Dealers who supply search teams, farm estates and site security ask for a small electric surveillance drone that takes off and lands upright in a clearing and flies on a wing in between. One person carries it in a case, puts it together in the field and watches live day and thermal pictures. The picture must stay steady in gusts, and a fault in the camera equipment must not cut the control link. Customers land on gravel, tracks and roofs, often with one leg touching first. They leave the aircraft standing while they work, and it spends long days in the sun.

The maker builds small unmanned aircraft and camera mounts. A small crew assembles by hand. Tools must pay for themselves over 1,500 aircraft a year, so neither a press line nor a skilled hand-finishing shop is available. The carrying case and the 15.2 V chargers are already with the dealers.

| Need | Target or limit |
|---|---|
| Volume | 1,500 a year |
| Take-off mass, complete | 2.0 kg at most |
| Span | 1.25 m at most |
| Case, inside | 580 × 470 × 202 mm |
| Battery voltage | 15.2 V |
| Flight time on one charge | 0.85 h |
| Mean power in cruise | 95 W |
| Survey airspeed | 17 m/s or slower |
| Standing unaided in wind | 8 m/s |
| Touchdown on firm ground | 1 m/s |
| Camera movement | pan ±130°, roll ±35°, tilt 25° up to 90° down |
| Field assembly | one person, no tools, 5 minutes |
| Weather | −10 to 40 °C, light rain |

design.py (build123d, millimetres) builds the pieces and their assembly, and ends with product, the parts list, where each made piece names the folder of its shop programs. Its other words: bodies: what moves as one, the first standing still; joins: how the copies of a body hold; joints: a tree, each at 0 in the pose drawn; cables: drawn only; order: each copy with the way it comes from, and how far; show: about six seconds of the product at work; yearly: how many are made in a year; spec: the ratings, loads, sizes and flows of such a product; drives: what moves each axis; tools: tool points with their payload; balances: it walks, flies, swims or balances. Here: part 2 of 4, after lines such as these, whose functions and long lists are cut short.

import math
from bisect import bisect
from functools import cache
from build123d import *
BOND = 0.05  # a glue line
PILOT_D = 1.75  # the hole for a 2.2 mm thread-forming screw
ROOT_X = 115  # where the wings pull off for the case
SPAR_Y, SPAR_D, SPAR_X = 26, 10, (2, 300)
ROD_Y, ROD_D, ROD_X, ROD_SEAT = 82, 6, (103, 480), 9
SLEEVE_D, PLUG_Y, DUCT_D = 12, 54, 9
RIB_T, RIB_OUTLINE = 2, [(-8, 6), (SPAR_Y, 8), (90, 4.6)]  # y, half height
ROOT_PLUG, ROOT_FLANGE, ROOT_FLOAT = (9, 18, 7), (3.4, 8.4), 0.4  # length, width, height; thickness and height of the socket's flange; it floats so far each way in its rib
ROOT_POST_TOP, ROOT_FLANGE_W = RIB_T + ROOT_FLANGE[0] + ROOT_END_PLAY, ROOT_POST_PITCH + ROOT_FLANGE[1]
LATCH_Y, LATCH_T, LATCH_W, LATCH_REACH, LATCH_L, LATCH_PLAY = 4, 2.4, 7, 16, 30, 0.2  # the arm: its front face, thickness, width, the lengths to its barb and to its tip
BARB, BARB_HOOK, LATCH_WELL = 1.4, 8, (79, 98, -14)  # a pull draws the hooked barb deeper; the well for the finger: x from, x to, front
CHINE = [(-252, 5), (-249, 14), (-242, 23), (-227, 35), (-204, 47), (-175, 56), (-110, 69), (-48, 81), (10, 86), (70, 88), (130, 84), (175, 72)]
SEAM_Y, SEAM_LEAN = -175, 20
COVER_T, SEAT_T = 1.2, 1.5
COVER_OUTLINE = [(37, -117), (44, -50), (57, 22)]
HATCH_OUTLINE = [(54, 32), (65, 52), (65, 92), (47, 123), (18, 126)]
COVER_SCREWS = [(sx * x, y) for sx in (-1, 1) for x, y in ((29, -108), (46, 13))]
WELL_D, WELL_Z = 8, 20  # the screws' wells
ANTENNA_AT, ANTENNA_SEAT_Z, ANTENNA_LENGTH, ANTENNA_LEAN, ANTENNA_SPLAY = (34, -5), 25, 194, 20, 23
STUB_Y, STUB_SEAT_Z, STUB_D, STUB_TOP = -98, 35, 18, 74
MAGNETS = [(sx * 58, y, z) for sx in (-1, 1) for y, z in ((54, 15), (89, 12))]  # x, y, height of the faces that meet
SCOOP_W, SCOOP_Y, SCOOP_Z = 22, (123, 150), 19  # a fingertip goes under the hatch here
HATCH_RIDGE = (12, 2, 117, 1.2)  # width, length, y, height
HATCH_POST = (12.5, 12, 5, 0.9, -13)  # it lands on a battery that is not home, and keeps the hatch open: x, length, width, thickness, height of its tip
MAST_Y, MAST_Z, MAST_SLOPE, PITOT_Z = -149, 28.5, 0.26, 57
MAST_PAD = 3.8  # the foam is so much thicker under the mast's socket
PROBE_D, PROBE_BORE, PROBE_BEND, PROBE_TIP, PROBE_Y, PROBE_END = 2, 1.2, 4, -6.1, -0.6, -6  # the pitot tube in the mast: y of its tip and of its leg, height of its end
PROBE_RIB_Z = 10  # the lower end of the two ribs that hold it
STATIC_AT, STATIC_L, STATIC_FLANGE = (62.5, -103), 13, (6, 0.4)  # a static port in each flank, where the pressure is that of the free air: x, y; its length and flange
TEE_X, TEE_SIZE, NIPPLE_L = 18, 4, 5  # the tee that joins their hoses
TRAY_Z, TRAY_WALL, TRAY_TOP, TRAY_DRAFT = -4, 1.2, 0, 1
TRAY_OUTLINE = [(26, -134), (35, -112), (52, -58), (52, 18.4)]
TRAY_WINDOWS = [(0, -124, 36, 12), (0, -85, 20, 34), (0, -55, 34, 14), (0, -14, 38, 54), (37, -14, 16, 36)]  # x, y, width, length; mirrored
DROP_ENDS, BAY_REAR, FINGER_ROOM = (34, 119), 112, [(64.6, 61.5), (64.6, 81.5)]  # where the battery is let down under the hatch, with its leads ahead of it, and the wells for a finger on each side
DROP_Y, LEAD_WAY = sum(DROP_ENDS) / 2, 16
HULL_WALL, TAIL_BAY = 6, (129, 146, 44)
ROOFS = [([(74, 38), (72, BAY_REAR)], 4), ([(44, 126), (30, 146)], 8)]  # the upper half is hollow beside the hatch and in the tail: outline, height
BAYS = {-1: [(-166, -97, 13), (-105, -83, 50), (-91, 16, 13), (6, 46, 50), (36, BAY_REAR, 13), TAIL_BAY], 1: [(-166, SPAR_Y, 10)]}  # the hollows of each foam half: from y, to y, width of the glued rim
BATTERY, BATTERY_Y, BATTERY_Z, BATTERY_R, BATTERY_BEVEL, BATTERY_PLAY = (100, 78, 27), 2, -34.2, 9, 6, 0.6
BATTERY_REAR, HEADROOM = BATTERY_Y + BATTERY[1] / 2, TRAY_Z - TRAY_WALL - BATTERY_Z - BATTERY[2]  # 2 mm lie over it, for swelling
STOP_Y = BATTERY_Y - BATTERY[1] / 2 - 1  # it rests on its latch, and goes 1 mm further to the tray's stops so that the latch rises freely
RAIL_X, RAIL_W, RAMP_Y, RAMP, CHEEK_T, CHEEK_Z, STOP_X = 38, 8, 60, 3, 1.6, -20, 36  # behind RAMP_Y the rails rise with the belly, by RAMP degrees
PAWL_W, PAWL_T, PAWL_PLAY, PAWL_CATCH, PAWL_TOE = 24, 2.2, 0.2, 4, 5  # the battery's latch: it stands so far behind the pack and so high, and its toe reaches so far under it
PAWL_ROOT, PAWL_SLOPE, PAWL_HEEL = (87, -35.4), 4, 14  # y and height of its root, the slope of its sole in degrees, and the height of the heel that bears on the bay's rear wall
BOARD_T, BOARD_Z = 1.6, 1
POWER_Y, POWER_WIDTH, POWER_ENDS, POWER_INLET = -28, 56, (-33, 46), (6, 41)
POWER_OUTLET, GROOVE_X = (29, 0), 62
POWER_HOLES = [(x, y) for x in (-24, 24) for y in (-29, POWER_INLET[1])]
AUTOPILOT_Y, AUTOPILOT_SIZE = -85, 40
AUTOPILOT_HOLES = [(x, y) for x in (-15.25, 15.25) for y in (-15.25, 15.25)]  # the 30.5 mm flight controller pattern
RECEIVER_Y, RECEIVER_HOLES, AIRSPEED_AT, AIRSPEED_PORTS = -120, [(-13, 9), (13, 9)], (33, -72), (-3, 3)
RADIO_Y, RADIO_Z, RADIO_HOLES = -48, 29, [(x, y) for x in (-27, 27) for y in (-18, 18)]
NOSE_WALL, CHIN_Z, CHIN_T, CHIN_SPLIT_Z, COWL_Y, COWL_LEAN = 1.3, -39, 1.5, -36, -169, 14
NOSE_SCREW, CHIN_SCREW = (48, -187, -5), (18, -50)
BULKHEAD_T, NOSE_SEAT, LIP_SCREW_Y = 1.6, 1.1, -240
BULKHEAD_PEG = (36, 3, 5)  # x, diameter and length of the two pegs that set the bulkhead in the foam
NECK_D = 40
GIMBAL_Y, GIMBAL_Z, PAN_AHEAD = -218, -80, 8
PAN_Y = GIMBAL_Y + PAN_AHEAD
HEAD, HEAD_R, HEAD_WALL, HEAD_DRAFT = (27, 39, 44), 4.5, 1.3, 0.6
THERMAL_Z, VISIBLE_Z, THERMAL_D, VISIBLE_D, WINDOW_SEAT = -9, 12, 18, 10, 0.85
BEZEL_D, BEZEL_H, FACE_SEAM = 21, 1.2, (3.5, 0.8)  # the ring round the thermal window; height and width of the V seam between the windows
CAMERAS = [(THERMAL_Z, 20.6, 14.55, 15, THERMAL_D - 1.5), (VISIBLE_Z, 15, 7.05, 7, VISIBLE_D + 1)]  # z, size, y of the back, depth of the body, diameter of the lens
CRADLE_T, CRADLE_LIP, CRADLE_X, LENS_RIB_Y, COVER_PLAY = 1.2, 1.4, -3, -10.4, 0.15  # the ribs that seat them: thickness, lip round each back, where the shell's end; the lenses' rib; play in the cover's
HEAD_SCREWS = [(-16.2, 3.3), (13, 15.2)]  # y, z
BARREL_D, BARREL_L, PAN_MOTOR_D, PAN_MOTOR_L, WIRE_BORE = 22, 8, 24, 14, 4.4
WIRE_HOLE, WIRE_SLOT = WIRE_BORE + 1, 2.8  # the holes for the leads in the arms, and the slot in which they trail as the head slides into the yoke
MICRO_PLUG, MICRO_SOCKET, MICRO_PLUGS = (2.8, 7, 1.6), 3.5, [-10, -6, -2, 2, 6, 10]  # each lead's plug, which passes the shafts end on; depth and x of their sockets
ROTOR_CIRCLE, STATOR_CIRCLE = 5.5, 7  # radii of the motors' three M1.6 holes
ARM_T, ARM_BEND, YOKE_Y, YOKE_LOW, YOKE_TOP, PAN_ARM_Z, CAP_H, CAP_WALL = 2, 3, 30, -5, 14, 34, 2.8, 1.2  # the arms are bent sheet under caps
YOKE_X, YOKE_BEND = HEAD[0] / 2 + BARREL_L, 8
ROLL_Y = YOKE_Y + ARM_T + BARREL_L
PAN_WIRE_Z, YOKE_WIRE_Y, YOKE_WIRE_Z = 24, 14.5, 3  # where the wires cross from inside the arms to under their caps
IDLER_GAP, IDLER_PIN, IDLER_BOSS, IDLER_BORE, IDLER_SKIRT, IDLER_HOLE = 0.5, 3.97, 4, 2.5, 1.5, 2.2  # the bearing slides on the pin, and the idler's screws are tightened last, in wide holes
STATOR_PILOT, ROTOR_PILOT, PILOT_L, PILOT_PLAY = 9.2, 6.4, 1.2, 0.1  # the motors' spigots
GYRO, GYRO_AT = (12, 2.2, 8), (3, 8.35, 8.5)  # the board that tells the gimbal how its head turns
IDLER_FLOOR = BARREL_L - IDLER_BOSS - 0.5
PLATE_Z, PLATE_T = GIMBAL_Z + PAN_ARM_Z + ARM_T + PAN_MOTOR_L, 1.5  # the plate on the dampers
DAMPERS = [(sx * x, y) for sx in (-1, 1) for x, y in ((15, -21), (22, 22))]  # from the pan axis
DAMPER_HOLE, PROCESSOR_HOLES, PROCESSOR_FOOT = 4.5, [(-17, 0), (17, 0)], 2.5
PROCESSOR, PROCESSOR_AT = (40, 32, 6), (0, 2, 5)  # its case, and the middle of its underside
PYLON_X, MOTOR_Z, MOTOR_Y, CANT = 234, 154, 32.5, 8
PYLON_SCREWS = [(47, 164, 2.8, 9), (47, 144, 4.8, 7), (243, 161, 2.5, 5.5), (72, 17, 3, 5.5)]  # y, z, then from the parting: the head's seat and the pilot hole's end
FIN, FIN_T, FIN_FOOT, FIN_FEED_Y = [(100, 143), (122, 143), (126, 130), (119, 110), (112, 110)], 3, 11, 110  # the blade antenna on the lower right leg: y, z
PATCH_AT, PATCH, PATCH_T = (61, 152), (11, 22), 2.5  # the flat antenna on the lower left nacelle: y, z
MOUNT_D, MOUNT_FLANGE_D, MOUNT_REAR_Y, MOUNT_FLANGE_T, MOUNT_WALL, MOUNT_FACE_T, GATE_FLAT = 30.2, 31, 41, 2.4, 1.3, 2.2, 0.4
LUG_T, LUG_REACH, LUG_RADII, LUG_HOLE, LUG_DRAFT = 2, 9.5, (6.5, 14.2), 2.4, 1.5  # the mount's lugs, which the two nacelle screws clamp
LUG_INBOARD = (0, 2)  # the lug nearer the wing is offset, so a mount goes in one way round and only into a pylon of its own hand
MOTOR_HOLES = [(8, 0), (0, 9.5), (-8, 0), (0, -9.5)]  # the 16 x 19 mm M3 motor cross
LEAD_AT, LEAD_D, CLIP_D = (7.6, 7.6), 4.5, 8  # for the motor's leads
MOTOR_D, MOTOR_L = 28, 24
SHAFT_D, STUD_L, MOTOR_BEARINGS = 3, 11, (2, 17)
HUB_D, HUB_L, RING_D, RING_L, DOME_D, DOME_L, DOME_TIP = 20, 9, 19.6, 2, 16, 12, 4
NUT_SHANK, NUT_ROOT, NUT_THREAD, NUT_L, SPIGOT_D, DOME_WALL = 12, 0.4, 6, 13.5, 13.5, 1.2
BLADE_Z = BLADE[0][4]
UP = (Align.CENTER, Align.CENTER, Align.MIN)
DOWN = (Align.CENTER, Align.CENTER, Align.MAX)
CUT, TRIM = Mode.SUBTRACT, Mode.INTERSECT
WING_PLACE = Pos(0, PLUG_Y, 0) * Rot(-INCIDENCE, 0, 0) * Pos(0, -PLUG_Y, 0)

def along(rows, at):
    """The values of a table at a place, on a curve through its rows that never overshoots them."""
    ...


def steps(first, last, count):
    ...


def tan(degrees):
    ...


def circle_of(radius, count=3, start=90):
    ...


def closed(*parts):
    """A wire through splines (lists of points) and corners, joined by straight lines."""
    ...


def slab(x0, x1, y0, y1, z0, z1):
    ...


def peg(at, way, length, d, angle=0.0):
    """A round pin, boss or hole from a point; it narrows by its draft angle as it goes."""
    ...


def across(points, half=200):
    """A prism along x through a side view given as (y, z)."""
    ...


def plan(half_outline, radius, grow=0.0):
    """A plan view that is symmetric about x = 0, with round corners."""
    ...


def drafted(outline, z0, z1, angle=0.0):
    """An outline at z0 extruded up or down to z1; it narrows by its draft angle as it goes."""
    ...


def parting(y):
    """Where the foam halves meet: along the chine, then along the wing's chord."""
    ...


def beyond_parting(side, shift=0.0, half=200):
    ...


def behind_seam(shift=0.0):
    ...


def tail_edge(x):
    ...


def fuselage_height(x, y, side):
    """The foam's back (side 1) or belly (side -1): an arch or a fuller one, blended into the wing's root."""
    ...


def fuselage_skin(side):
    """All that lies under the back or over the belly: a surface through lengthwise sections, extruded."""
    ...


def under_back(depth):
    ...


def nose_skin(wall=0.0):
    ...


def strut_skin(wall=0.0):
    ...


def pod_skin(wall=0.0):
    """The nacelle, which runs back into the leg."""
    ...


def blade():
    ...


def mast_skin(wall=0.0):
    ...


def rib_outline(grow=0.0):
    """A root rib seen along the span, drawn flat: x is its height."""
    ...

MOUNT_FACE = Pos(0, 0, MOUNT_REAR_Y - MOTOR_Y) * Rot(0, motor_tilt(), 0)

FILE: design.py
LUG_SCREW = (PYLON_SCREWS[0][1] - MOTOR_Z, MOUNT_REAR_Y - PYLON_SCREWS[0][0])  # from the mount's axis, and its z
LUG_TURN = Rot(0, 0, 45)


def lug_thickness(z):
    return LUG_T + 2 * (z - LUG_SCREW[1]) * tan(LUG_DRAFT)


def lug_holes():
    """Start and direction of the hole through each lug of mount A."""
    return [(point(LUG_TURN, (-LUG_T - offset, way * LUG_SCREW[0], LUG_SCREW[1])), way_of(LUG_TURN, (1, 0, 0))) for way, offset in zip((1, -1), LUG_INBOARD)]


def mount_casting(stock=0.0):
    """A flanged cup along z whose face leans toward +x, with two lugs that reach back between the shells' bosses."""
    inner, outer = LUG_RADII
    with BuildPart() as cup:
        add(peg((0, 0, 0), (0, 0, 1), 14, MOUNT_D, 1.5))
        add(MOUNT_FACE * slab(-30, 30, -30, 30, stock, 30), mode=CUT)
        add(peg((0, 0, 0), (0, 0, 1), MOUNT_FLANGE_T, MOUNT_FLANGE_D, 1))
        hollow = peg((0, 0, 0), (0, 0, 1), 14, MOUNT_D - 2 * MOUNT_WALL, 3) - MOUNT_FACE * slab(-30, 30, -30, 30, -MOUNT_FACE_T, 30)
        add(hollow.fillet(0.6, hollow.faces().filter_by(GeomType.PLANE).sort_by(Axis.Z)[-1].edges()), mode=CUT)
        for way, offset in zip((1, -1), LUG_INBOARD):
            lug = drafted(Pos(-offset, way * ((inner + outer) / 2 - 0.2 * offset)) * Face.make_rect(lug_thickness(10), outer - inner + 0.4), 10, -LUG_REACH, LUG_DRAFT)
            add(LUG_TURN * lug - MOUNT_FACE * slab(-30, 30, -30, 30, -MOUNT_FACE_T / 2, 30))
        add(slab(-30, GATE_FLAT - MOUNT_FLANGE_D / 2, -9, 9, 0, MOUNT_FLANGE_T), mode=CUT)  # a flat for the gate's stub
    return cup.part


def make_motor_mount_a():
    with BuildPart() as mount:
        add(mount_casting())
        for at, d in (*((at, 3.2) for at in MOTOR_HOLES), ((0, 0), CLIP_D), (LEAD_AT, LEAD_D)):
            add(MOUNT_FACE * peg((*at, 1), (0, 0, -1), MOUNT_FACE_T + 1.2, d), mode=CUT)
        add([peg(at, way, 2 * LUG_T, LUG_HOLE) for at, way in lug_holes()], mode=CUT)
    return mount.part


def make_motor_mount_b():
    return make_motor_mount_a().mirror(Plane.XZ)


def cable_bush(d, length):
    """It lines a hole in metal that wires pass through; z = 0 is under its flange."""
    with BuildPart() as bush:
        Cylinder(d / 2, length, align=UP)
        Cylinder(d / 2 + 0.4, 0.3, align=DOWN)
        Cylinder(d / 2 - 0.25, 10, mode=CUT)
    return bush.part


def make_lead_bush():
    return cable_bush(LEAD_D, MOUNT_FACE_T + 1)


def make_wire_bush():
    return cable_bush(WIRE_HOLE, PLATE_T)


def make_blade_antenna():
    """The control link's antenna that stands behind the strut, on the inboard shell."""
    with BuildPart() as antenna:
        with BuildSketch(Plane.YZ.offset(0.1)):
            Polygon(*reversed(FIN), align=None)
            fillet(vertices(), 3)
        extrude(amount=FIN_T, dir=(1, 0, 0))
        add(slab(0.1, FIN_FOOT, FIN[0][0] + 2, FIN[1][0] - 1, FIN[2][1], MOTOR_Z - 4) & pod_skin(-1.2))  # its adhesive foot
        add(pod_skin(-BOND), mode=CUT)
    return antenna.part.mirror(Plane.YZ)


def make_flat_antenna():
    """The control link's second antenna, which lies on the nacelle's inboard side."""
    with BuildPart() as antenna:
        with BuildSketch(Plane.YZ.offset(10)):
            with Locations(PATCH_AT):
                RectangleRounded(*PATCH, 3)
        extrude(amount=15)
        add(pod_skin(-PATCH_T), mode=TRIM)
        add([pod_skin(-BOND), strut_skin(-BOND)], mode=CUT)
    return antenna.part


# ---------------------------------------------------------------- motors and propellers


def stator_teeth(count, bore, outside, width):
    with BuildSketch() as teeth:
        Circle(outside / 2)
        Circle(outside / 2 - 0.8, mode=CUT)
        with PolarLocations(outside / 2, count, start_angle=180 / count):
            Rectangle(3, 1.2, mode=CUT)
        with PolarLocations(outside / 4, count):
            Rectangle(outside / 2 - 0.6, width)
        Circle(bore / 2 + 1.2)
    return teeth.sketch


def make_motor_stator():
    """Base, bearing tube and the twelve-tooth stack."""
    with BuildPart() as stator:
        Cylinder(MOTOR_D / 2, 4.5, align=UP)
        chamfer(stator.edges().sort_by(Axis.Z)[0], 0.5)
        Cylinder(4.6, 20, align=UP)
        extrude(Pos(0, 0, 7) * stator_teeth(12, 9, 22, 1.5), amount=12)
        Cylinder(2.8, 20, align=UP, mode=CUT)
        Cylinder(3.5, MOTOR_BEARINGS[0] + 3, align=UP, mode=CUT)
        with Locations((0, 0, MOTOR_BEARINGS[1])):
            Cylinder(3.5, 3, align=UP, mode=CUT)
        with Locations(*MOTOR_HOLES):
            Cylinder(1.5, 4.5, align=UP, mode=CUT)
        with Locations(*circle_of(math.hypot(*LEAD_AT), 4, 45)):
            Cylinder(LEAD_D / 2, 4.5, align=UP, mode=CUT)
        with Locations((0, 0, 4.5)):  # vents
            with PolarLocations(MOTOR_D / 2, 4, start_angle=45):
                Box(5, 7, 2.5, align=DOWN, mode=CUT)
    return stator.part


def make_motor_winding():
    with BuildPart() as winding:
        with Locations((0, 0, 5.5)):
            Cylinder(7.2, 0.6, align=UP)
            Cylinder(5.9, 0.6, align=UP, mode=CUT)
        with Locations((0, 0, 13)):
            with PolarLocations(8, 12):
                Box(3.8, 2.9, 14.4)
                Box(3.8, 1.5, 12, mode=CUT)
    return winding.part


def make_motor_bell():
    """Spoked bell, shaft, retaining clip and the M6 propeller stud."""
    with BuildPart() as bell:
        with BuildSketch(Plane.XZ):
            r = MOTOR_D / 2
            Polygon((0, 0.8), (SHAFT_D / 2, 0.8), (SHAFT_D / 2, 1.4), (2.1, 1.4), (2.1, 2), (SHAFT_D / 2, 2), (SHAFT_D / 2, 20), (2.1, 20), (2.1, 21), (r - 1, 21), (r - 1, 5), (r, 5), (r, 18.6), (r - 0.4, 19), (r, 19.4), (r, MOTOR_L - 2), (r - 2, MOTOR_L - 0.5), (7, MOTOR_L - 0.5), (7, MOTOR_L), (NUT_THREAD / 2, MOTOR_L), (NUT_THREAD / 2, MOTOR_L + STUD_L - 0.6), (NUT_THREAD / 2 - 0.6, MOTOR_L + STUD_L), (0, MOTOR_L + STUD_L), align=None)
        revolve(axis=Axis.Z)
        with BuildSketch(Plane.XY.offset(20.5)):
            Circle(r - 1.6)
            Circle(7.4, mode=CUT)
            with PolarLocations(9, 6):
                Rectangle(10, 3.6, mode=CUT)
        extrude(amount=4, mode=CUT)
    return bell.part


def make_motor_magnets():
    with BuildPart() as magnets:
        with BuildSketch(Plane.XY.offset(7)):
            Circle(MOTOR_D / 2 - 1)
            Circle(11.3, mode=CUT)
            with PolarLocations(11.6, 14):
                Rectangle(2, 1, mode=CUT)
        extrude(amount=12)
    return magnets.part


def ring(bore, d, width):
    with BuildPart() as part:
        Cylinder(d / 2, width, align=UP)
        Cylinder(bore / 2, width, align=UP, mode=CUT)
    return part.part


def make_motor_bearing():
    return ring(SHAFT_D + 0.04, 7, 3)


def make_propeller_ccw():
    """10 x 7 inch; it turns anticlockwise seen from ahead (+z)."""
    with BuildPart() as propeller:
        with BuildSketch(Plane.XZ):
            Polygon((NUT_SHANK / 2, 0), (HUB_D / 2 - 0.1, 0), (HUB_D / 2, BLADE_Z), (RING_D / 2, HUB_L), (NUT_SHANK / 2, HUB_L), align=None)
            fillet(vertices().sort_by_distance((NUT_SHANK / 2, HUB_L))[0], NUT_ROOT)
        revolve(axis=Axis.Z)
        with PolarLocations(0, 2):
            add(blade())
    return propeller.part


def make_propeller_cw():
    return make_propeller_ccw().mirror(Plane.XZ)


def make_hub_nut():
    """The propeller's core: a knurled shank, moulded in, that spins on to the motor's stud, a bright ring, and the spinner's spigot."""
    bore, shank, spigot, top = NUT_THREAD / 2, NUT_SHANK / 2, SPIGOT_D / 2, HUB_L + RING_L
    with BuildPart() as nut:
        with BuildSketch(Plane.XZ):
            Polygon((bore, 0), (shank, 0), (shank, HUB_L), (RING_D / 2, HUB_L), (RING_D / 2, top), (spigot, top), (spigot, NUT_L - 0.4), (spigot - 0.4, NUT_L), (bore, NUT_L), align=None)
            fillet([vertices().sort_by_distance(root)[0] for root in ((shank, HUB_L), (spigot, top))], NUT_ROOT)
        revolve(axis=Axis.Z)
    return nut.part


def dome(wall):
    """The spinner's outside or, a wall further in, its hollow: a skirt, a cone and a round tip."""
    r, skirt, tip, lean = DOME_D / 2 - wall, 3, DOME_TIP - wall, 31
    shoulder = (tip * math.cos(math.radians(lean)), DOME_L - DOME_TIP + tip * math.sin(math.radians(lean)))
    with BuildPart() as body:
        with BuildSketch(Plane.XZ):
            with BuildLine():
                Polyline((0, DOME_L - wall), (0, 0), (r + skirt * tan(1), 0), (r, skirt - wall / 4), shoulder)
                RadiusArc(shoulder, (0, DOME_L - wall), -tip)
            make_face()
        revolve(axis=Axis.Z)
    return body.part


def make_spinner():
    with BuildPart() as spinner:
        add(dome(0))
        add([dome(DOME_WALL), peg((0, 0, 0), (0, 0, 1), 1, SPIGOT_D + 2 * NUT_ROOT + 0.2, 45)], mode=CUT)
    return spinner.part


# ---------------------------------------------------------------- fuselage


def tray_plan(grow=0.0):
    return plan(TRAY_OUTLINE, 3, grow)


def cover_plan(grow=0.0):
    return plan(COVER_OUTLINE, 6, grow)


def hatch_plan(grow=0.0):
    return plan(HATCH_OUTLINE, 12, grow)


def battery_plan(y, grow=0.0):
    return Pos(0, y) * plan([(BATTERY[0] / 2, -BATTERY[1] / 2), (BATTERY[0] / 2, BATTERY[1] / 2)], BATTERY_R, grow)


def battery_section(grow=0.0, ramp=0.0):
    """The pack seen from ahead, run out along y; its lower edges are bevelled to the belly."""
    half, bottom = BATTERY[0] / 2 + grow, BATTERY[0] / 2 + grow - BATTERY_BEVEL
    corners = (-bottom, 0), (bottom, 0), (half + 10, BATTERY_BEVEL + 10), (half + 10, 60), (-half - 10, 60), (-half - 10, BATTERY_BEVEL + 10)
    return Solid.make_loft([closed(*((x, y, z + max(y - RAMP_Y, 0) * tan(ramp)) for x, z in corners)) for y in (-150, RAMP_Y, 150)], ruled=True)


def root_bounds(side):
    """Between the wings, with draft on the root faces."""
    return Solid.extrude(Face(closed(*((x * (ROOT_X - BOND - 0.012 * (h + 6)), -300, side * h) for x, h in ((-1, -12), (1, -12), (1, 100), (-1, 100))))), (0, 600, 0))


def parting_rooms(side):
    """What both foam halves are hollowed by at their parting: sleeve, ribs, latch, rod, plug, leads and the air's way out."""
    rooms = [peg((-ROOT_X, SPAR_Y, 0), (1, 0, 0), 2 * ROOT_X, SLEEVE_D + 2 * BOND)]
    corners = lambda x, front, rear: [(x, front), (ROOT_X - 1, front), (ROOT_X - 1, rear), (x, rear)]
    pockets = [(corners(ROOT_X - LATCH_L - 2, LATCH_Y - 3, LATCH_Y + 7.5), 5.9), (corners(ROD_X[0] - 2, ROD_Y - 6, ROD_Y + 6), 4.9)]
    flange = ROOT_FLANGE_W / 2 + 1
    pockets += [([(64, 42), (96, 44), (114, 44), (114, 64), (96, 64), (64, 58)], 4.3), (corners(ROOT_X - ROOT_PLUG[0] - 0.5, PLUG_Y - flange, PLUG_Y + flange), ROOT_FLANGE[1] / 2 + ROOT_FLOAT)]
    for way in (1, -1):
        rooms += [Rot(0, 90 * way, 0) * Pos(0, 0, ROOT_X - RIB_T - BOND) * drafted(rib_outline(BOND), 0, 5)]
        rooms += [drafted(Face(Wire.make_polygon([(way * x, y) for x, y in outline[::way]])), -side, side * depth, 5) for outline, depth in pockets]
    rooms += [drafted(plan([(14, 105), (14, 180)], 2), -side, side * 4, 5)]
    return [*(WING_PLACE * room for room in rooms), *(peg((way * BULKHEAD_PEG[0], SEAM_Y - 3, 0), (0, 1, 0), BULKHEAD_PEG[2] + 3.5, BULKHEAD_PEG[1] + 2 * BOND) for way in (-1, 1))]


def latch_wells():
    """A finger reaches each wing's latch from below."""
    inner, outer, front = LATCH_WELL
    return [drafted(Pos(way * (inner + outer) / 2, 0) * plan([((outer - inner) / 2, front), ((outer - inner) / 2, LATCH_Y + 3)], 5), 8, -20, 3.5) for way in (-1, 1)]


def air_inlet(side):
    """The way from the nose into the bay."""
    return drafted(plan([(22, -200), (22, -145)], 3), -3 * side, side * 11, 3)


def upper_openings():
    """Under the cover, under the hatch and for the pitot hose, the battery leads' way over the sleeve and up to the hatch, and the lightening hollows."""
    drop = plan([(BATTERY[0] / 2 + 1.6, y) for y in DROP_ENDS], BATTERY_R + 1)
    outlines = cover_plan(-2), drop, plan(FINGER_ROOM, 5), plan([(4, MAST_Y - 5), (4, MAST_Y + 10)], 3)
    lead_ways = drafted(plan([(LEAD_WAY + 3, 15), (LEAD_WAY + 3, 45)], 3), -8, 22, 3), drafted(plan([(LEAD_WAY, HATCH_OUTLINE[0][1]), (LEAD_WAY, 45)], 1), 20, 50, 1)
    return [*(drafted(outline, -8, 50, 1) for outline in outlines), *lead_ways, *(drafted(plan(outline, 5), -8, height, 3) for outline, height in ROOFS)]


def upper_recesses():
    """The seats of the cover, the hatch, its magnets and the pitot mast, and the scoop under the hatch's rear edge."""
    seats = [drafted(outline, 5, 60) - under_back(COVER_T) for outline in (cover_plan(0.3), hatch_plan(0.3))]
    for x, y, z in MAGNETS:
        seats += [peg((x, y, z), (0, 0, 1), 20, 9.4, -2), peg((x, y, z - 3), (0, 0, 1), 4, 6.1)]
    base = Face(Wire([Edge.make_ellipse(16.3 * math.hypot(1, MAST_SLOPE), 7.7, Plane((0, MAST_Y, MAST_Z), x_dir=(0, 1, MAST_SLOPE), z_dir=(0, -MAST_SLOPE, 1)))]))
    return [*seats, Solid.extrude(base, (0, 0, 10)), drafted(plan([(SCOOP_W / 2, y) for y in SCOOP_Y], 5), SCOOP_Z, SCOOP_Z + 12, -10)]


def bay(front, rear, rim, side):
    """A hollow in a foam half that follows its skin."""
    outline = plan([(along(CHINE, y) - rim, y) for y in (front, rear)], 5)
    room = drafted(outline, -8 * side, 62 * side, 1.5)
    return (room & behind_seam(HULL_WALL)) & Pos(0, 0, -side * HULL_WALL) * fuselage_skin(side)


def tail_corners(grow=0.0):
    """The thin trailing corners, which belong to the upper half in their whole thickness."""
    def outline(way, z):
        inset = -z * tan(3.5) - grow
        return Wire.make_polygon([(way * x, y, z) for x, y in ((22 + inset, 180), (66 + inset, 122 + inset), (130, 122 + inset), (130, 180))])

    return [Solid.make_loft([outline(way, 0), outline(way, -30)], ruled=True) for way in (1, -1)]


def behind_tail():
    edge = [(x, tail_edge(x) - 0.25, -40) for x in steps(-120, 120, 48)]
    return Solid.extrude(Face(closed(edge, (120, 200, -40), (-120, 200, -40))), (0, 0, 80))


@cache
def foam_blank(side):
    return fuselage_skin(side) & ((beyond_parting(side) & behind_seam() & root_bounds(side)) - behind_tail())


def make_upper_fuselage():
    pad = drafted(plan([(13, MAST_Y - 30), (13, MAST_Y + 22)], 6), 45, 5, 3) - under_back(HULL_WALL + MAST_PAD)
    with BuildPart() as foam:
        add([foam_blank(1), *(foam_blank(-1) & corner for corner in tail_corners())])
        for room in (*upper_recesses(), *upper_openings(), bay(*BAYS[1][0], 1) - pad, air_inlet(1), *parting_rooms(1)):
            add(room, mode=CUT)
    return foam.part


def harness_grooves():
    """The wings' leads pass under the sleeve here."""
    return [drafted(Pos(way * (GROOVE_X - 4), SPAR_Y) * Face.make_rect(17, 26), -13, 8, -1.5) for way in (1, -1)]


def cheek_outline(grow=0.0):
    """Round the tray's cheeks."""
    side, front = BATTERY[0] / 2 + BATTERY_PLAY + CHEEK_T, STOP_Y - CHEEK_T
    return plan([(side, front), (side, BATTERY_REAR)], BATTERY_R + CHEEK_T, grow)


def battery_way():
    """The channel in which the battery is let down and pushed forward, and the room for the tray's cheeks."""
    half, front = BATTERY[0] / 2 + 1, STOP_Y - 1
    channel = drafted(plan([(half, front), (half, DROP_ENDS[1] - 0.4)], BATTERY_R), BATTERY_Z - 1, 12, -1) & Pos(0, 0, BATTERY_Z) * battery_section(BATTERY_PLAY, RAMP)
    return [channel, drafted(cheek_outline(0.5), CHEEK_Z - 0.3, 12, -1)]


def pawl_sole(y):
    """Height of the face by which the battery's latch is glued down."""
    return PAWL_ROOT[1] - PAWL_T + (y - PAWL_ROOT[0]) * tan(PAWL_SLOPE)


def pawl_lines():
    """The latch's upper and lower side from toe to heel, as (y, z)."""
    face, tip, toe, heel = BATTERY_REAR + PAWL_PLAY, BATTERY_Z + PAWL_CATCH, BATTERY_Z - BOND, DROP_ENDS[1]
    lean, top = PAWL_HEEL * tan(1), pawl_sole(heel) + PAWL_HEEL
    upper = [(face - PAWL_TOE, toe), (face, toe), (face + PAWL_CATCH * tan(1), tip), (face + PAWL_T, tip), PAWL_ROOT, (heel, pawl_sole(heel) + PAWL_T), (heel + lean, top), (heel + PAWL_T + lean, top)]
    lower = [(face - PAWL_TOE, toe - PAWL_T), (face + PAWL_T, toe - PAWL_T), (face + 2 * PAWL_T, tip - PAWL_T - 0.3), *((y, pawl_sole(y)) for y in (PAWL_ROOT[0], heel + PAWL_T))]
    return upper, lower


def make_battery_latch():
    """A sprung pawl on the bay's floor. The battery presses it flat on its way in, and it rises behind the pack once that is home. The pack's weight pushes it against its heel and turns its toe up under the pack; a finger presses it down to let go."""
    upper, lower = pawl_lines()
    with BuildPart() as latch:
        with BuildSketch(Plane.YZ):
            Polygon(*lower, *reversed(upper), align=None)
            fillet(vertices().sort_by_distance(upper[5])[0], 1)
        extrude(amount=PAWL_W, both=True)
        add(drafted(Pos(0, DROP_Y) * Face.make_rect(PAWL_W, 120), pawl_sole(PAWL_ROOT[0]), 0, 0.6), mode=TRIM)
    return latch.part


def pawl_bed():
    """The pocket in the foam for the latch's sole and heel."""
    front, rear = PAWL_ROOT[0] - 6, DROP_ENDS[1] + PAWL_T + BOND
    side = across([(front, pawl_sole(front) - BOND), (rear, pawl_sole(rear) - BOND), (rear + 50 * tan(1), pawl_sole(rear) + 50), (front, pawl_sole(rear) + 50)])
    return side & drafted(Pos(0, DROP_ENDS[1]) * Face.make_rect(PAWL_W + 0.2, 100), pawl_sole(front) - 1, 20, -1)


def static_seat(way):
    """A static port's place on a flank; z points out of the skin."""
    x, y = STATIC_AT
    fall = [(fuselage_height(x + u, y + v, -1) - fuselage_height(x - u, y - v, -1)) / 2 for u, v in ((1, 0), (0, 1))]
    return Plane((way * x, y, fuselage_height(x, y, -1)), z_dir=(way * fall[0], fall[1], -1)).location


def static_holes():
    """Start and direction of the holes for the static ports."""
    return [(point(static_seat(way), (0, 0, 1)), way_of(static_seat(way), (0, 0, -1))) for way in (1, -1)]


def lower_rooms():
    rails = [drafted(Pos(way * RAIL_X, 40) * Face.make_rect(RAIL_W, 164), BATTERY_Z + 4, -60, -5) for way in (-1, 1)]  # the battery slides on them
    plinth = drafted(Pos(0, PAWL_ROOT[0] + 21) * Face.make_rect(PAWL_W + 10, 40), BATTERY_Z, -60, -5)  # under its latch
    bays = [bay(*row, -1) - [*rails, plinth] for row in BAYS[-1]]
    return [drafted(tray_plan(TRAY_WALL + 2 * BOND), TRAY_Z - TRAY_WALL - BOND, 12, -TRAY_DRAFT), *bays, *battery_way(), pawl_bed(), *harness_grooves(), *latch_wells(), *tail_corners(BOND), air_inlet(-1), *parting_rooms(-1)]


@cache
def lower_moulding():
    with BuildPart() as foam:
        add(foam_blank(-1))
        for room in lower_rooms():
            add(room, mode=CUT)
    return foam.part


def make_lower_fuselage():
    with BuildPart() as foam:
        add(lower_moulding())
        add([peg(at, way, STATIC_L + 1, PROBE_D + 2 * BOND) for at, way in static_holes()], mode=CUT)
    return foam.part

def tray_bosses():
    """Where boards are screwed to the tray."""
    return [*((x, POWER_Y + y) for x, y in POWER_HOLES), *((x, AUTOPILOT_Y + y) for x, y in AUTOPILOT_HOLES), *((x, RECEIVER_Y + y) for x, y in RECEIVER_HOLES)]


def post_core(x, y, grow=0.0):
    return peg((x, y, TRAY_Z - 4), (0, 0, 1), WELL_Z - SEAT_T - 9 - TRAY_Z + 4 + grow, 5.2 + 2 * grow, 2)


def make_frame_tray():
    """A deck for the boards and the radio cover's posts. Two cheeks under it guide and stop the battery; two cradles tie it to the sleeve."""
    floor, spar_z, post_top, half = TRAY_Z - TRAY_WALL, parting(SPAR_Y), WELL_Z - SEAT_T, BATTERY[0] / 2 + BATTERY_PLAY
    with BuildPart() as tray:
        add(drafted(tray_plan(TRAY_WALL), floor, TRAY_TOP, TRAY_DRAFT))
        add(drafted(tray_plan(), TRAY_Z, TRAY_TOP + 1, -TRAY_DRAFT), mode=CUT)
        way_in = drafted(plan([(half, STOP_Y), (half, DROP_Y)], BATTERY_R), floor, CHEEK_Z, -0.6)
        for way in (-1, 1):
            cheek = drafted(Pos(way * (STOP_X + 15), TRAY_OUTLINE[-1][1] - 50) * Face.make_rect(30, 100), floor, CHEEK_Z, 0.6)
            add((drafted(cheek_outline(), floor, CHEEK_Z, 0.6) & cheek) - way_in)
            for z in (TRAY_TOP, floor - 4):
                add(drafted(Pos(way * (half + CHEEK_T / 2), SPAR_Y - 1) * Face.make_rect(CHEEK_T, SLEEVE_D + 6), floor, z, 0.6))
        add(peg((-60, SPAR_Y, spar_z), (1, 0, 0), 120, SLEEVE_D + 2 * BOND), mode=CUT)
        for x, y in tray_bosses():
            add(peg((x, y, TRAY_Z), (0, 0, 1), BOARD_Z - TRAY_Z, 4.8, 1))
            add(peg((x, y, TRAY_Z - 0.1), (0, 0, 1), 8, PILOT_D), mode=CUT)  # blind, so that no screw can reach the battery
        for x, y in COVER_SCREWS:
            add(peg((x, y, TRAY_Z), (0, 0, 1), post_top - TRAY_Z, 7.4, 2))
            add([post_core(x, y), peg((x, y, post_top), (0, 0, -1), 10, PILOT_D + 0.05, 0.6)], mode=CUT)
        with BuildSketch(Plane.XY.offset(floor)):  # lightening windows
            for x, y, width, length in TRAY_WINDOWS:
                with Locations(*{(x, y), (-x, y)}):
                    RectangleRounded(width, length, 4)
        extrude(amount=TRAY_WALL, mode=CUT)
    return tray.part


def cover_seats():
    """Each sunk seat of the radio cover: place, height of its floor, its diameter and its hole."""
    antennas = [((way * ANTENNA_AT[0], ANTENNA_AT[1]), ANTENNA_SEAT_Z, 14, 6.5) for way in (-1, 1)]  # SMA panel holes
    return [*((at, WELL_Z, WELL_D, 2.4) for at in COVER_SCREWS), *antennas, ((0, STUB_Y), STUB_SEAT_Z, STUB_D + 2.4, 6.5)]


def make_radio_cover():
    with BuildPart() as cover:
        add(drafted(cover_plan(), 5, 60) & fuselage_skin(1))
        add(under_back(COVER_T), mode=CUT)
        for at, z, d, hole in cover_seats():
            add(peg((*at, z - SEAT_T), (0, 0, 1), 25, d + 2.6, -1) & under_back(COVER_T / 2))
            add([peg((*at, z), (0, 0, 1), 25, d, -1), peg((*at, z - 2), (0, 0, 1), 3, hole)], mode=CUT)
        for x, y in RADIO_HOLES:
            add(peg((x, RADIO_Y + y, RADIO_Z), (0, 0, 1), 20, 4.4, -1) & under_back(COVER_T / 2))
            add(peg((x, RADIO_Y + y, RADIO_Z), (0, 0, 1), 20, PILOT_D + 0.05, 0.55) & under_back(COVER_T + 0.1), mode=CUT)
    return cover.part


def make_battery_hatch():
    with BuildPart() as hatch:
        add(drafted(hatch_plan(), 5, 60) & fuselage_skin(1))
        add(under_back(COVER_T), mode=CUT)
        for x, y, z in MAGNETS:
            add(peg((x, y, z), (0, 0, 1), 15, 8.8, -1) & under_back(COVER_T / 2))
            add(peg((x, y, z), (0, 0, 1), 3, 6.1), mode=CUT)
        width, length, y, height = HATCH_RIDGE  # it marks the edge to lift
        add(drafted(Pos(0, y) * plan([(width / 2, -length / 2), (width / 2, length / 2)], 0.9), 20, 32, 1) & under_back(-height) - under_back(COVER_T / 2))
        x, length, width, thickness, tip = HATCH_POST
        front = BATTERY_REAR + PAWL_PLAY
        webs = Pos(x, front + length / 2) * Face.make_rect(thickness, length), Pos(x, front + length - 2) * Face.make_rect(width, thickness)
        nose = across([(front - 1, tip - 1), (front + 4, tip - 1), (front - 1, tip + 5)])  # it pushes a pack home that is nearly there
        add([(drafted(web, tip, 50, -0.55) - nose) & under_back(COVER_T / 2) for web in webs])
    return hatch.part


def make_pitot_mast():
    """The pitot tube is led up its hollow and forward through the front hole, and glued between two ribs."""
    with BuildPart() as mast:
        add(mast_skin())
        ribs = [drafted(Pos(way * (PROBE_D / 2 + 5), PROBE_Y) * Face.make_rect(10, 1.7), 40, PROBE_RIB_Z, 0.6) for way in (-1, 1)]
        add(mast_skin(1.1) - ribs, mode=CUT)
        add(peg((0, 0, PITOT_Z - MAST_Z), (0, -1, 0), 10, PROBE_D + 2 * BOND), mode=CUT)
    return mast.part


def make_pitot_tube():
    """Its leg reaches out of the mast's base, where the hose is pushed on."""
    top = PITOT_Z - MAST_Z
    with BuildPart() as probe:
        with BuildLine(Plane.YZ):
            FilletPolyline((PROBE_Y, PROBE_END), (PROBE_Y, top), (PROBE_TIP, top), radius=PROBE_BEND)
        with BuildSketch(Plane.XY.offset(PROBE_END)):
            with Locations((0, PROBE_Y)):
                Circle(PROBE_D / 2)
                Circle(PROBE_BORE / 2, mode=CUT)
        sweep()
    return probe.part


def make_static_port():
    """A thin, smooth flange on the foam's skin, with a nipple that reaches inside; z = 0 is the skin."""
    d, thickness = STATIC_FLANGE
    with BuildPart() as port:
        Cone(d / 2, d / 2 - 2 * thickness, thickness, align=UP)
        Cylinder(PROBE_D / 2, STATIC_L, align=DOWN)
        Cylinder(PROBE_BORE / 2, 2 * STATIC_L, mode=CUT)
    return port.part


def make_hose_tee():
    """It averages the two static ports, so that sideslip cancels."""
    reach = TEE_SIZE / 2 + NIPPLE_L
    with BuildPart() as tee:
        Box(TEE_SIZE, TEE_SIZE, TEE_SIZE)
        for d, mode in ((PROBE_D, Mode.ADD), (PROBE_BORE, CUT)):
            add([peg((-reach, 0, 0), (1, 0, 0), 2 * reach, d), peg((0, 0, 0), (0, -1, 0), reach, d)], mode=mode)
    return tee.part


# ---------------------------------------------------------------- nose


def over_chin(shift=0.0):
    """All above the joint between nose and chin, which falls by 1 degree toward the rear for draft."""
    return Pos(0, COWL_Y, CHIN_SPLIT_Z + shift) * Rot(-1, 0, 0) * slab(-100, 100, -150, 100, 0, 150)


def gimbal_bay(inset=0.0):
    """The step under the nose in which the gimbal turns."""
    y, z = COWL_Y + inset * tan(45 - COWL_LEAN / 2), CHIN_Z + inset
    return across([(-300, z), (y, z), (y + 50 * tan(COWL_LEAN), z - 50), (-300, z - 50)], 100)


def make_nose_shell():
    x, y, z = NOSE_SCREW
    with BuildPart() as nose:
        add(nose_skin())
        add(nose_skin(NOSE_WALL), mode=CUT)
        for way in (-1, 1):  # pads under the side screws
            pad = Plane((way * x, y + 3.5, z), x_dir=(way, 0, 0), z_dir=(0, -1, 0)) * drafted(Pos(5, 0) * Face.make_rect(10, 7), 0, 25, -0.6)
            add(pad & nose_skin(NOSE_WALL / 2))
        lug = Plane((0, LIP_SCREW_Y + 2.5, CHIN_SPLIT_Z + 4.4), x_dir=(1, 0, 0), z_dir=(0, -1, 0)) * drafted(Face.make_rect(4.2, 6), 0, 20, -0.6)
        add(lug & nose_skin(NOSE_WALL / 2))
        add(over_chin() - behind_seam(), mode=TRIM)
        add(nose_holes(), mode=CUT)
    return nose.part


def nose_holes():
    x, y, z = NOSE_SCREW
    sides = [peg((way * at, y, z), (way, 0, 0), 10, d) for way in (-1, 1) for at, d in ((x - 1, 2.4), (x + NOSE_SEAT, 4.6))]
    return [*sides, peg((0, LIP_SCREW_Y, CHIN_Z), (0, 0, 1), 9.2, PILOT_D)]


def chin_moulding():
    with BuildPart() as chin:
        add(nose_skin() - gimbal_bay())
        add(nose_skin(NOSE_WALL) - gimbal_bay(CHIN_T), mode=CUT)
        add([over_chin(), behind_seam()], mode=CUT)
        with Locations((0, PAN_Y, CHIN_Z)):
            Cylinder(NECK_D / 2 + 1.5, 1.2, align=DOWN)
            Cylinder(NECK_D / 2, 8, mode=CUT)
            with Locations(*DAMPERS):
                Cylinder(DAMPER_HOLE / 2, 4, align=UP, mode=CUT)
        with Locations((0, LIP_SCREW_Y, CHIN_Z)):
            Cylinder(2.6, CHIN_SPLIT_Z + 1.2 - CHIN_Z, align=UP)
            Cylinder(1.2, 8, align=UP, mode=CUT)
    return chin.part


def make_chin():
    """The floor of the nose, on which the gimbal's dampers stand, and the cowl behind the gimbal."""
    with BuildPart() as chin:
        add(chin_moulding())
        for way in (-1, 1):
            add(on_cowl(way * CHIN_SCREW[0], CHIN_SCREW[1], 3) * peg((0, 0, 0), (0, 0, 1), 5, 2.4), mode=CUT)
    return chin.part


def on_cowl(x, z, depth=0.0):
    """A place on the cowl's face; z points out of it."""
    out = Vector(0, -1, -tan(COWL_LEAN)).normalized()
    return Plane(Vector(x, COWL_Y + (CHIN_Z - z) * tan(COWL_LEAN), z) - out * depth, x_dir=(1, 0, 0), z_dir=out).location


def bulkhead_moulding():
    x, y, z = NOSE_SCREW
    with BuildPart() as bulkhead:
        add(nose_skin(NOSE_WALL + 0.6) & behind_seam(-BULKHEAD_T))
        for way in (-1, 1):
            add(Plane((way * (x - 2.3), SEAM_Y + 4, z), x_dir=(1, 0, 0), z_dir=(0, -1, 0)) * drafted(Face.make_rect(4.4, 5.4), 0, SEAM_Y + 4 - y + 3, 0.6))
            add(peg((way * CHIN_SCREW[0], COWL_Y + 15, CHIN_SCREW[1] + 1), (0, -1, 0), 14, 5, 1) - gimbal_bay(CHIN_T + BOND))
        add(behind_seam(-BOND), mode=CUT)
        add([peg((way * BULKHEAD_PEG[0], SEAM_Y - 0.8, 0), (0, 1, 0), BULKHEAD_PEG[2] + 0.8, BULKHEAD_PEG[1], 0.6) for way in (-1, 1)])
        add(Rot(90, 0, 0) * drafted(plan([(17, -38), (34, -12), (25, 14)], 4), -SEAM_Y - 25, -SEAM_Y + 15), mode=CUT)
    return bulkhead.part


def make_bulkhead():
    """It is glued to the foam's front; nose and chin are screwed to it."""
    with BuildPart() as bulkhead:
        add(bulkhead_moulding())
        for at, way, depth in bulkhead_pilots():
            add(peg(at, way, depth, PILOT_D), mode=CUT)
    return bulkhead.part


def bulkhead_pilots():
    """Start, direction and depth of the holes for the nose's and the chin's screws."""
    x, y, z = NOSE_SCREW
    cowl = [Plane(on_cowl(way * CHIN_SCREW[0], CHIN_SCREW[1], CHIN_T)) for way in (-1, 1)]
    return [*(((way * x, y, z), (-way, 0, 0), 6) for way in (-1, 1)), *((tuple(face.origin), tuple(-face.z_dir), 10) for face in cowl)]


# ---------------------------------------------------------------- gimbal


def make_damper():
    """A silicone ball with a neck and a button at each end; z = 0 is the floor's top."""
    gap, neck = PLATE_Z - CHIN_Z - CHIN_T, DAMPER_HOLE / 2
    with BuildPart() as damper:
        with BuildSketch(Plane.XZ):
            with BuildLine():
                Polyline((3.2, 0), (neck, 0), (neck, -CHIN_T), (3.1, -CHIN_T), (2.4, -CHIN_T - 1.2), (1, -CHIN_T - 1.2), (1, gap + PLATE_T + 1.2), (2.4, gap + PLATE_T + 1.2), (3.1, gap + PLATE_T), (neck, gap + PLATE_T), (neck, gap), (3.2, gap))
                ThreePointArc((3.2, gap), (4.5, gap / 2), (3.2, 0))
            make_face()
        revolve(axis=Axis.Z)
    return damper.part


def motor_holes(radius, pilot=0.0, d=1.8):
    """Three M1.6 clearance holes round the seat of a motor's spigot, or round the hole for the wires."""
    with BuildSketch() as holes:
        Circle((pilot + PILOT_PLAY if pilot else WIRE_HOLE) / 2)
        with Locations(*circle_of(radius)):
            Circle(d / 2)
    return holes.sketch


def stator_holes():
    return motor_holes(STATOR_CIRCLE, STATOR_PILOT)


def rotor_holes():
    return motor_holes(ROTOR_CIRCLE, ROTOR_PILOT)


def yoke_holes(way):
    """For the tilt motor (way 1), which slides in between the arms and so has no spigot but a slot for the leads, or for the idler."""
    with BuildSketch() as holes:
        add(motor_holes(STATOR_CIRCLE, d=1.8 if way > 0 else IDLER_HOLE))
        if way > 0:
            Rectangle(WIRE_SLOT, BARREL_D, align=(Align.CENTER, Align.MAX))
    return holes.sketch


def spigot(d, bore):
    with BuildPart() as pilot:
        Cylinder(d / 2, PILOT_L, align=DOWN)
        Cylinder(bore / 2, PILOT_L, align=DOWN, mode=CUT)
        chamfer(pilot.edges().group_by(Axis.Z)[0], 0.3)
    return pilot.part


def damper_plate_flat():
    (x0, y0), (x1, y1) = DAMPERS[2:]
    with BuildSketch() as flat:
        add(plan([(x0 + 4, y0 - 4.5), (x1 + 5.2, y1 + 4.5)], 4))
        add(stator_holes(), mode=CUT)
        with Locations(*DAMPERS):
            Circle(DAMPER_HOLE / 2, mode=CUT)
        with Locations(*PROCESSOR_HOLES):
            Circle(PILOT_D / 2, mode=CUT)
        with Locations((0, 18)):
            SlotOverall(24, 8, mode=CUT)
    return flat.sketch


def make_damper_plate():
    with BuildPart() as plate:
        extrude(damper_plate_flat(), amount=PLATE_T)
    return plate.part


def gimbal_stator(d, length, pilot=True):
    """Base with its angle sensor and driver, bearing tube and nine wound teeth; z = 0 is its seat."""
    with BuildPart() as stator:
        Cylinder(d / 2, length * 0.35, align=UP)
        chamfer(stator.edges().sort_by(Axis.Z)[0], 0.5)
        Cylinder(4.1, length - 2.6, align=UP)
        extrude(Pos(0, 0, length * 0.35 + 0.4) * stator_teeth(9, 7, d - 4.6, 2.4), amount=length * 0.65 - 3.2)
        Cylinder(3.03, length, align=UP, mode=CUT)
        Cylinder(3.7, 1, align=UP, mode=CUT)
        with Locations(*circle_of(STATOR_CIRCLE)):
            Cylinder(0.8, length * 0.35, align=UP, mode=CUT)
        if pilot:
            add(spigot(STATOR_PILOT, 7.4))
    return stator.part


def gimbal_rotor(d, length):
    """Bell with its magnet ring, on a hollow shaft; z = 0 is its seat."""
    r, skirt = d / 2, length * 0.65 - 0.3
    with BuildPart() as rotor:
        with BuildSketch(Plane.XZ):
            Polygon((WIRE_BORE / 2, 0), (r - 0.4, 0), (r, 0.4), (r, skirt), (r - 2, skirt), (r - 2, 2.4), (3.5, 2.4), (3.5, 2.57), (3, 2.57), (3, length - 0.97), (3.5, length - 0.97), (3.5, length - 0.4), (WIRE_BORE / 2, length - 0.4), align=None)
        revolve(axis=Axis.Z)
        with Locations(*circle_of(ROTOR_CIRCLE)):
            Cylinder(0.8, 2.4, align=UP, mode=CUT)
        add(spigot(ROTOR_PILOT, WIRE_BORE))
    return rotor.part


def make_pan_stator():
    return gimbal_stator(PAN_MOTOR_D, PAN_MOTOR_L)


def make_pan_rotor():
    return gimbal_rotor(PAN_MOTOR_D, PAN_MOTOR_L)


def make_roll_stator():
    return gimbal_stator(BARREL_D, BARREL_L)


def make_tilt_stator():
    return gimbal_stator(BARREL_D, BARREL_L, pilot=False)


def make_gimbal_rotor():
    return gimbal_rotor(BARREL_D, BARREL_L)


def seat(origin, way, up=(0, 0, 1)):
    """A motor's seat: z along way, and its first screw toward up."""
    return Plane(origin, x_dir=Vector(up).cross(Vector(way)), z_dir=way).location


PAN_SEAT = seat((0, PAN_AHEAD, PAN_ARM_Z + ARM_T), (0, 0, 1), (0, -1, 0))
ROLL_STATOR_SEAT = seat((0, ROLL_Y, 0), (0, -1, 0), (0, 0, -1))
ROLL_ROTOR_SEAT = seat((0, YOKE_Y + ARM_T, 0), (0, 1, 0))
ARM_SEATS = {way: seat((way * YOKE_X, 0, 0), (-way, 0, 0), (0, way, 0)) for way in (1, -1)}
TILT_ROTOR_SEAT = seat((HEAD[0] / 2, 0, 0), (1, 0, 0), (0, -1, 0))


def make_pan_arm():
    """An L of sheet from the pan motor back and down to the roll motor."""
    r, outer = BARREL_D / 2, ARM_BEND + ARM_T
    with BuildPart() as arm:
        with BuildSketch(Plane.YZ) as side:
            Polygon((PAN_AHEAD, PAN_ARM_Z), (ROLL_Y, PAN_ARM_Z), (ROLL_Y, 0), (ROLL_Y + ARM_T, 0), (ROLL_Y + ARM_T, PAN_ARM_Z + ARM_T), (PAN_AHEAD, PAN_ARM_Z + ARM_T), align=None)
            fillet(side.vertices().sort_by_distance((ROLL_Y, PAN_ARM_Z))[0], ARM_BEND)
            fillet(side.vertices().sort_by_distance((ROLL_Y + 9, PAN_ARM_Z + 9))[0], outer)
        extrude(amount=r, both=True)
        for place, holes in ((PAN_SEAT, rotor_holes()), (ROLL_STATOR_SEAT, stator_holes())):
            add(place * peg((0, 0, 0), (0, 0, -1), ARM_T, BARREL_D))
            add(place * drafted(holes, 0, -ARM_T), mode=CUT)
        add(peg((0, ROLL_Y, PAN_WIRE_Z), (0, 1, 0), ARM_T, WIRE_HOLE), mode=CUT)
    return arm.part


def yoke_side(grow=0.0):
    """A yoke arm's flat, seen along x, as (y, z): round at the tilt axis, rising toward the bend."""
    r, end = BARREL_D / 2, YOKE_Y - YOKE_BEND
    with BuildSketch() as side:
        with BuildLine():
            low, high = (circle_of(r, 1, math.degrees(math.atan2(z, end - 4) + math.copysign(math.acos(r / math.hypot(z, end - 4)), z)))[0] for z in (YOKE_LOW, YOKE_TOP))  # tangent points
            Polyline(low, (end - 4, YOKE_LOW), (end, YOKE_LOW), (end, YOKE_TOP), (end - 4, YOKE_TOP), high)
            ThreePointArc(high, (-r, 0), low)
        make_face()
        if grow:
            offset(amount=grow, kind=Kind.INTERSECTION)
    return side.sketch


def make_yoke():
    """A U of sheet from the roll motor forward along both sides of the head."""
    with BuildPart() as yoke:
        with BuildSketch(Plane.XY.offset(YOKE_LOW)):
            with Locations((0, YOKE_Y - YOKE_BEND - 10)):
                RectangleRounded(2 * (YOKE_X + ARM_T), 2 * (10 + YOKE_BEND + ARM_T), YOKE_BEND + ARM_T)
                RectangleRounded(2 * YOKE_X, 2 * (10 + YOKE_BEND), YOKE_BEND, mode=CUT)
            split(bisect_by=Plane.XZ.offset(YOKE_BEND - YOKE_Y), keep=Keep.BOTTOM)
        extrude(amount=YOKE_TOP - YOKE_LOW)
        add(ROLL_ROTOR_SEAT * drafted(rotor_holes(), 0, -ARM_T), mode=CUT)
        for way, place in ARM_SEATS.items():
            extrude(Plane.YZ.offset(way * YOKE_X) * yoke_side(), amount=ARM_T, dir=(way, 0, 0))
            add([place * drafted(yoke_holes(way), 0, -ARM_T), peg((way * YOKE_X, YOKE_WIRE_Y, YOKE_WIRE_Z), (way, 0, 0), ARM_T, WIRE_HOLE)], mode=CUT)
    return yoke.part


def cap(outline, inner):
    """A shallow lid over an arm's screws and wires."""
    with BuildPart() as lid:
        extrude(outline, amount=CAP_H)
        chamfer(lid.edges().group_by(Axis.Z)[-1], 0.5)
        extrude(inner, amount=CAP_H - CAP_WALL, mode=CUT)
    return lid.part


def yoke_cap():
    return cap(yoke_side(), yoke_side(-CAP_WALL - 0.1))


def make_yoke_cap_left():
    """A tongue on its rim shuts the mouth of the leads' slot."""
    with BuildPart() as lid:
        add(yoke_cap())
        with BuildSketch():
            with Locations((-BARREL_D / 2, 0)):
                Rectangle(2 * CAP_WALL, WIRE_SLOT - 0.3)
            Circle(BARREL_D / 2, mode=TRIM)
        extrude(amount=0.2 - ARM_T)
    return lid.part


def make_yoke_cap_right():
    return yoke_cap().mirror(Plane.XZ)


def pan_cap_outline(grow=0.0):
    r, top = BARREL_D / 2 + grow, PAN_ARM_Z - ARM_BEND + grow
    with BuildSketch() as outline:
        Circle(r)
        Rectangle(2 * r, top, align=(Align.CENTER, Align.MIN))
        fillet(outline.vertices().group_by(Axis.Y)[-1], 2 + grow)
    return outline.sketch


def make_pan_cap():
    return cap(pan_cap_outline(), pan_cap_outline(-CAP_WALL - 0.1))


def make_idler():
    """The barrel opposite the tilt motor, with the hollow pin on which the head's bearing slides, so that the yoke's width puts no end load on it; z = 0 is its seat on the yoke."""
    r, top = BARREL_D / 2, BARREL_L - IDLER_GAP
    with BuildPart() as idler:
        Cylinder(r, top, align=UP)
        chamfer(idler.edges().sort_by(Axis.Z)[0], 0.5)
        with Locations((0, 0, IDLER_FLOOR)):
            Cylinder(r - IDLER_SKIRT, top, align=UP, mode=CUT)
            Cylinder(IDLER_PIN / 2, top - IDLER_FLOOR, align=UP)
        chamfer(idler.edges().group_by(Axis.Z)[-1].sort_by(SortBy.RADIUS)[0], 0.3)
        Cylinder(IDLER_BORE / 2, top, align=UP, mode=CUT)
        with Locations(*circle_of(STATOR_CIRCLE)):
            Cylinder(0.8, IDLER_FLOOR, align=UP, mode=CUT)
    return idler.part


def head_outline(grow=0.0):
    """The head seen along the tilt axis, drawn flat: x is aft, y is up."""
    with BuildSketch() as outline:
        RectangleRounded(HEAD[1] + 2 * grow, HEAD[2] + 2 * grow, HEAD_R + grow)
    return outline.sketch


def head_room(inset=0.0):
    """The inside of the head; its front wall is thicker, for the windows' seats."""
    return head_outline(-HEAD_WALL - inset) & Pos(0.4, 0) * head_outline(-HEAD_WALL - inset)


HEAD_JOINT = HEAD_WALL - HEAD[0] / 2


def lens_openings():
    """A seat for each window and the hole behind it."""
    face = -HEAD[1] / 2
    return [peg((0, face + depth, z), (0, -1, 0), depth + BEZEL_H + 1, d) for z, window in ((THERMAL_Z, THERMAL_D), (VISIBLE_Z, VISIBLE_D)) for depth, d in ((WINDOW_SEAT, window + 0.1), (2.2, window - 2))]


def camera_rooms(way, play):
    """What the cameras take up, opening toward -x (way 1, the shell) or +x (way -1, the cover)."""
    rooms = []
    for z, size, rear, depth, lens in CAMERAS:
        body = Pos(rear - depth / 2, z) * Face.make_rect(depth + 2 * play, size + 2 * play)
        rooms += [Plane.YZ * drafted(body, way * (size / 2 + play), -way * HEAD[0], -0.5), peg((0, rear - 1, z), (0, -1, 0), rear + 14, lens + 2 * play)]
    return rooms


def cradle(way):
    """Ribs that seat both cameras in the shell (way 1), or shut them in from the cover: one under the lenses, a lipped one round each back and, in the shell, one before each shoulder."""
    wall, end, gap = -way * HEAD_JOINT, HEAD[2] / 2 - (0.8 if way > 0 else HEAD_WALL + 1.4), (way < 0) / 2
    with BuildPart() as ribs:
        rows = [(LENS_RIB_Y - CRADLE_T / 2, LENS_RIB_Y + CRADLE_T / 2, -end, end, 0)]  # y from, y to, z from, z to, x of the free edge
        for z, size, rear, depth, _ in CAMERAS:
            side, shoulder = math.copysign(1, z), rear - depth - BOND
            rows += [(rear - CRADLE_LIP, rear + CRADLE_T + BOND, z - side * (size / 2 + 2), side * end, CRADLE_X)]
            rows += [(shoulder - CRADLE_T, shoulder, side * 4.5, side * end, 0)] * (way > 0)
        for y0, y1, z0, z1, x in rows:
            add(Plane.YZ * drafted(Pos((y0 + y1) / 2, (z0 + z1) / 2) * Face.make_rect(y1 - y0, abs(z1 - z0)), wall, x - gap, 0.5))
        add(camera_rooms(way, BOND if way > 0 else COVER_PLAY), mode=CUT)
    return ribs.part


def make_head_shell():
    """A cup that opens toward the idler. Both cameras are seated and bonded in its ribs, which sets their boresight."""
    seam_z, seam_w = FACE_SEAM
    with BuildPart() as head:
        extrude(Plane.YZ.offset(HEAD_JOINT) * head_outline(), amount=HEAD[0] - HEAD_WALL, taper=HEAD_DRAFT)
        fillet(head.edges().group_by(Axis.X)[-1], 1.5)
        add(peg((0, 1.2 - HEAD[1] / 2, THERMAL_Z), (0, -1, 0), 1.2 + BEZEL_H, BEZEL_D, 5))
        groove = Pos(-HEAD[1] / 2, seam_z) * Rot(0, 0, 45) * Face.make_rect(seam_w / math.sqrt(2), seam_w / math.sqrt(2))
        add(Plane.YZ * drafted(groove, HEAD_JOINT, HEAD[0], -HEAD_DRAFT), mode=CUT)
        extrude(Plane.YZ.offset(HEAD_JOINT) * head_room(), amount=HEAD[0] - 2 * HEAD_WALL, taper=HEAD_DRAFT, mode=CUT)
        add(cradle(1))
        for y, z in HEAD_SCREWS:
            add(peg((HEAD_JOINT, y, z), (1, 0, 0), HEAD[0] - 2 * HEAD_WALL + 0.3, 4, -0.5))
            add(peg((HEAD_JOINT, y, z), (1, 0, 0), 6, 1.35), mode=CUT)
        add(TILT_ROTOR_SEAT * drafted(rotor_holes(), 0, -HEAD_WALL), mode=CUT)
        add(lens_openings(), mode=CUT)
    return head.part


def make_head_cover():
    """It closes the head, shuts the cameras in and holds the idler's bearing; drawn flat, z toward the head."""
    with BuildPart() as cover:
        extrude(head_outline(), amount=HEAD_WALL)
        chamfer(cover.edges().group_by(Axis.Z)[0], 0.4)
        extrude(Pos(0, 0, HEAD_WALL) * (head_room(0.08) - head_room(1.08)), amount=1)
        with Locations(*((y, z, HEAD_WALL) for y, z in HEAD_SCREWS)):
            Cylinder(2.6, 1, align=UP, mode=CUT)
        add(Plane.YZ.offset(-HEAD[0] / 2).location.inverse() * cradle(-1))
        add(peg((0, 0, 0), (0, 0, -1), IDLER_BOSS, 12, 1))
        Cylinder(4.5 + BOND, IDLER_BOSS, align=DOWN, mode=CUT)  # seat of a 684 bearing
        Cylinder(3.8, HEAD_WALL, align=UP, mode=CUT)
        with Locations(*HEAD_SCREWS):
            Cylinder(0.95, HEAD_WALL, align=UP, mode=CUT)
    return cover.part


def make_idler_bearing_inner():
    return ring(4, 5.6, 4)


def make_idler_bearing_outer():
    return ring(5.66, 9, 4)


def camera(size, rear, depth, lens):
    """A camera core behind its lens; z points forward from the tilt axis."""
    with BuildPart() as core:
        with Locations((0, 0, -rear)):
            Box(size, size, depth, align=UP)
            fillet(core.edges().filter_by(Axis.Z), 2.5)
            Cylinder(lens / 2, rear + 17, align=UP)
        with Locations((0, 0, 17)):
            Cylinder(lens / 2 - 1.5, 0.8, align=DOWN, mode=CUT)
    return core.part


def make_thermal_camera():
    return camera(*CAMERAS[0][1:])


def make_visible_camera():
    return camera(*CAMERAS[1][1:])


def make_gyro_board():
    """It is bonded to the back of the cameras' cradle."""
    width, thickness, height = GYRO
    with BuildPart() as gyro:
        Box(width, 1, height, align=(Align.CENTER, Align.MIN, Align.CENTER))
        Box(4, thickness, 4, align=(Align.CENTER, Align.MIN, Align.CENTER))
    return gyro.part


def disc(d, thickness):
    with BuildPart() as part:
        Cylinder(d / 2, thickness, align=UP)
    return part.part


def make_thermal_window():
    return disc(THERMAL_D, 1)


def make_visible_window():
    return disc(VISIBLE_D, 1)


def finned(part, size, z, height, count):
    """Fins along y on a module's heat sink."""
    with BuildPart() as sink:
        add(part)
        with Locations((0, 0, z)):
            with GridLocations((size[0] - 1) / (count - 1), 1, count, 1):
                Box(1, size[1], abs(height), align=UP if height > 0 else DOWN)
    return sink.part


def micro_plug(shrink=0.0):
    """Along y from the floor of its socket; a cut corner keys it."""
    width, length, height = MICRO_PLUG
    with BuildPart() as plug:
        Box(width - shrink, length, height - shrink, align=(Align.CENTER, Align.MAX, Align.CENTER))
        chamfer(plug.edges().filter_by(Axis.Y).group_by(Axis.X)[0].sort_by(Axis.Z)[0], 0.5)
    return plug.part


def make_gimbal_plug():
    return micro_plug()


MICRO_SEATS = [(x, PROCESSOR_AT[1] - PROCESSOR[1] / 2 + MICRO_SOCKET, PROCESSOR_AT[2] + PROCESSOR[2] / 2) for x in MICRO_PLUGS]


def make_processor():
    """The gimbal's controller and 4 TOPS tracker under a heat sink and its 25 mm fan. It is screwed down from above through two feet, and has six sockets in its front."""
    top = PROCESSOR_AT[2] + PROCESSOR[2]
    with BuildPart() as module:
        with Locations(*PROCESSOR_HOLES):
            Cylinder(3.4, PROCESSOR_AT[2], align=UP)
        with Locations(PROCESSOR_AT):
            Box(*PROCESSOR, align=UP)
        with Locations(*PROCESSOR_HOLES):
            Cylinder(1.2, top, align=UP, mode=CUT)
        add([peg((x, y, PROCESSOR_FOOT), (0, 0, 1), top, 5) for x, y in PROCESSOR_HOLES], mode=CUT)
        add([Pos(*at) * micro_plug(0.04) for at in MICRO_SEATS], mode=CUT)
        with BuildSketch(Plane.XY.offset(top + 5)):
            RectangleRounded(25, 25, 2)
            Circle(11.8, mode=CUT)
            Circle(6)
            with PolarLocations(9, 7):
                Rectangle(7, 2)
        extrude(amount=6)
    return finned(module.part, (28, 24), top, 5, 10)
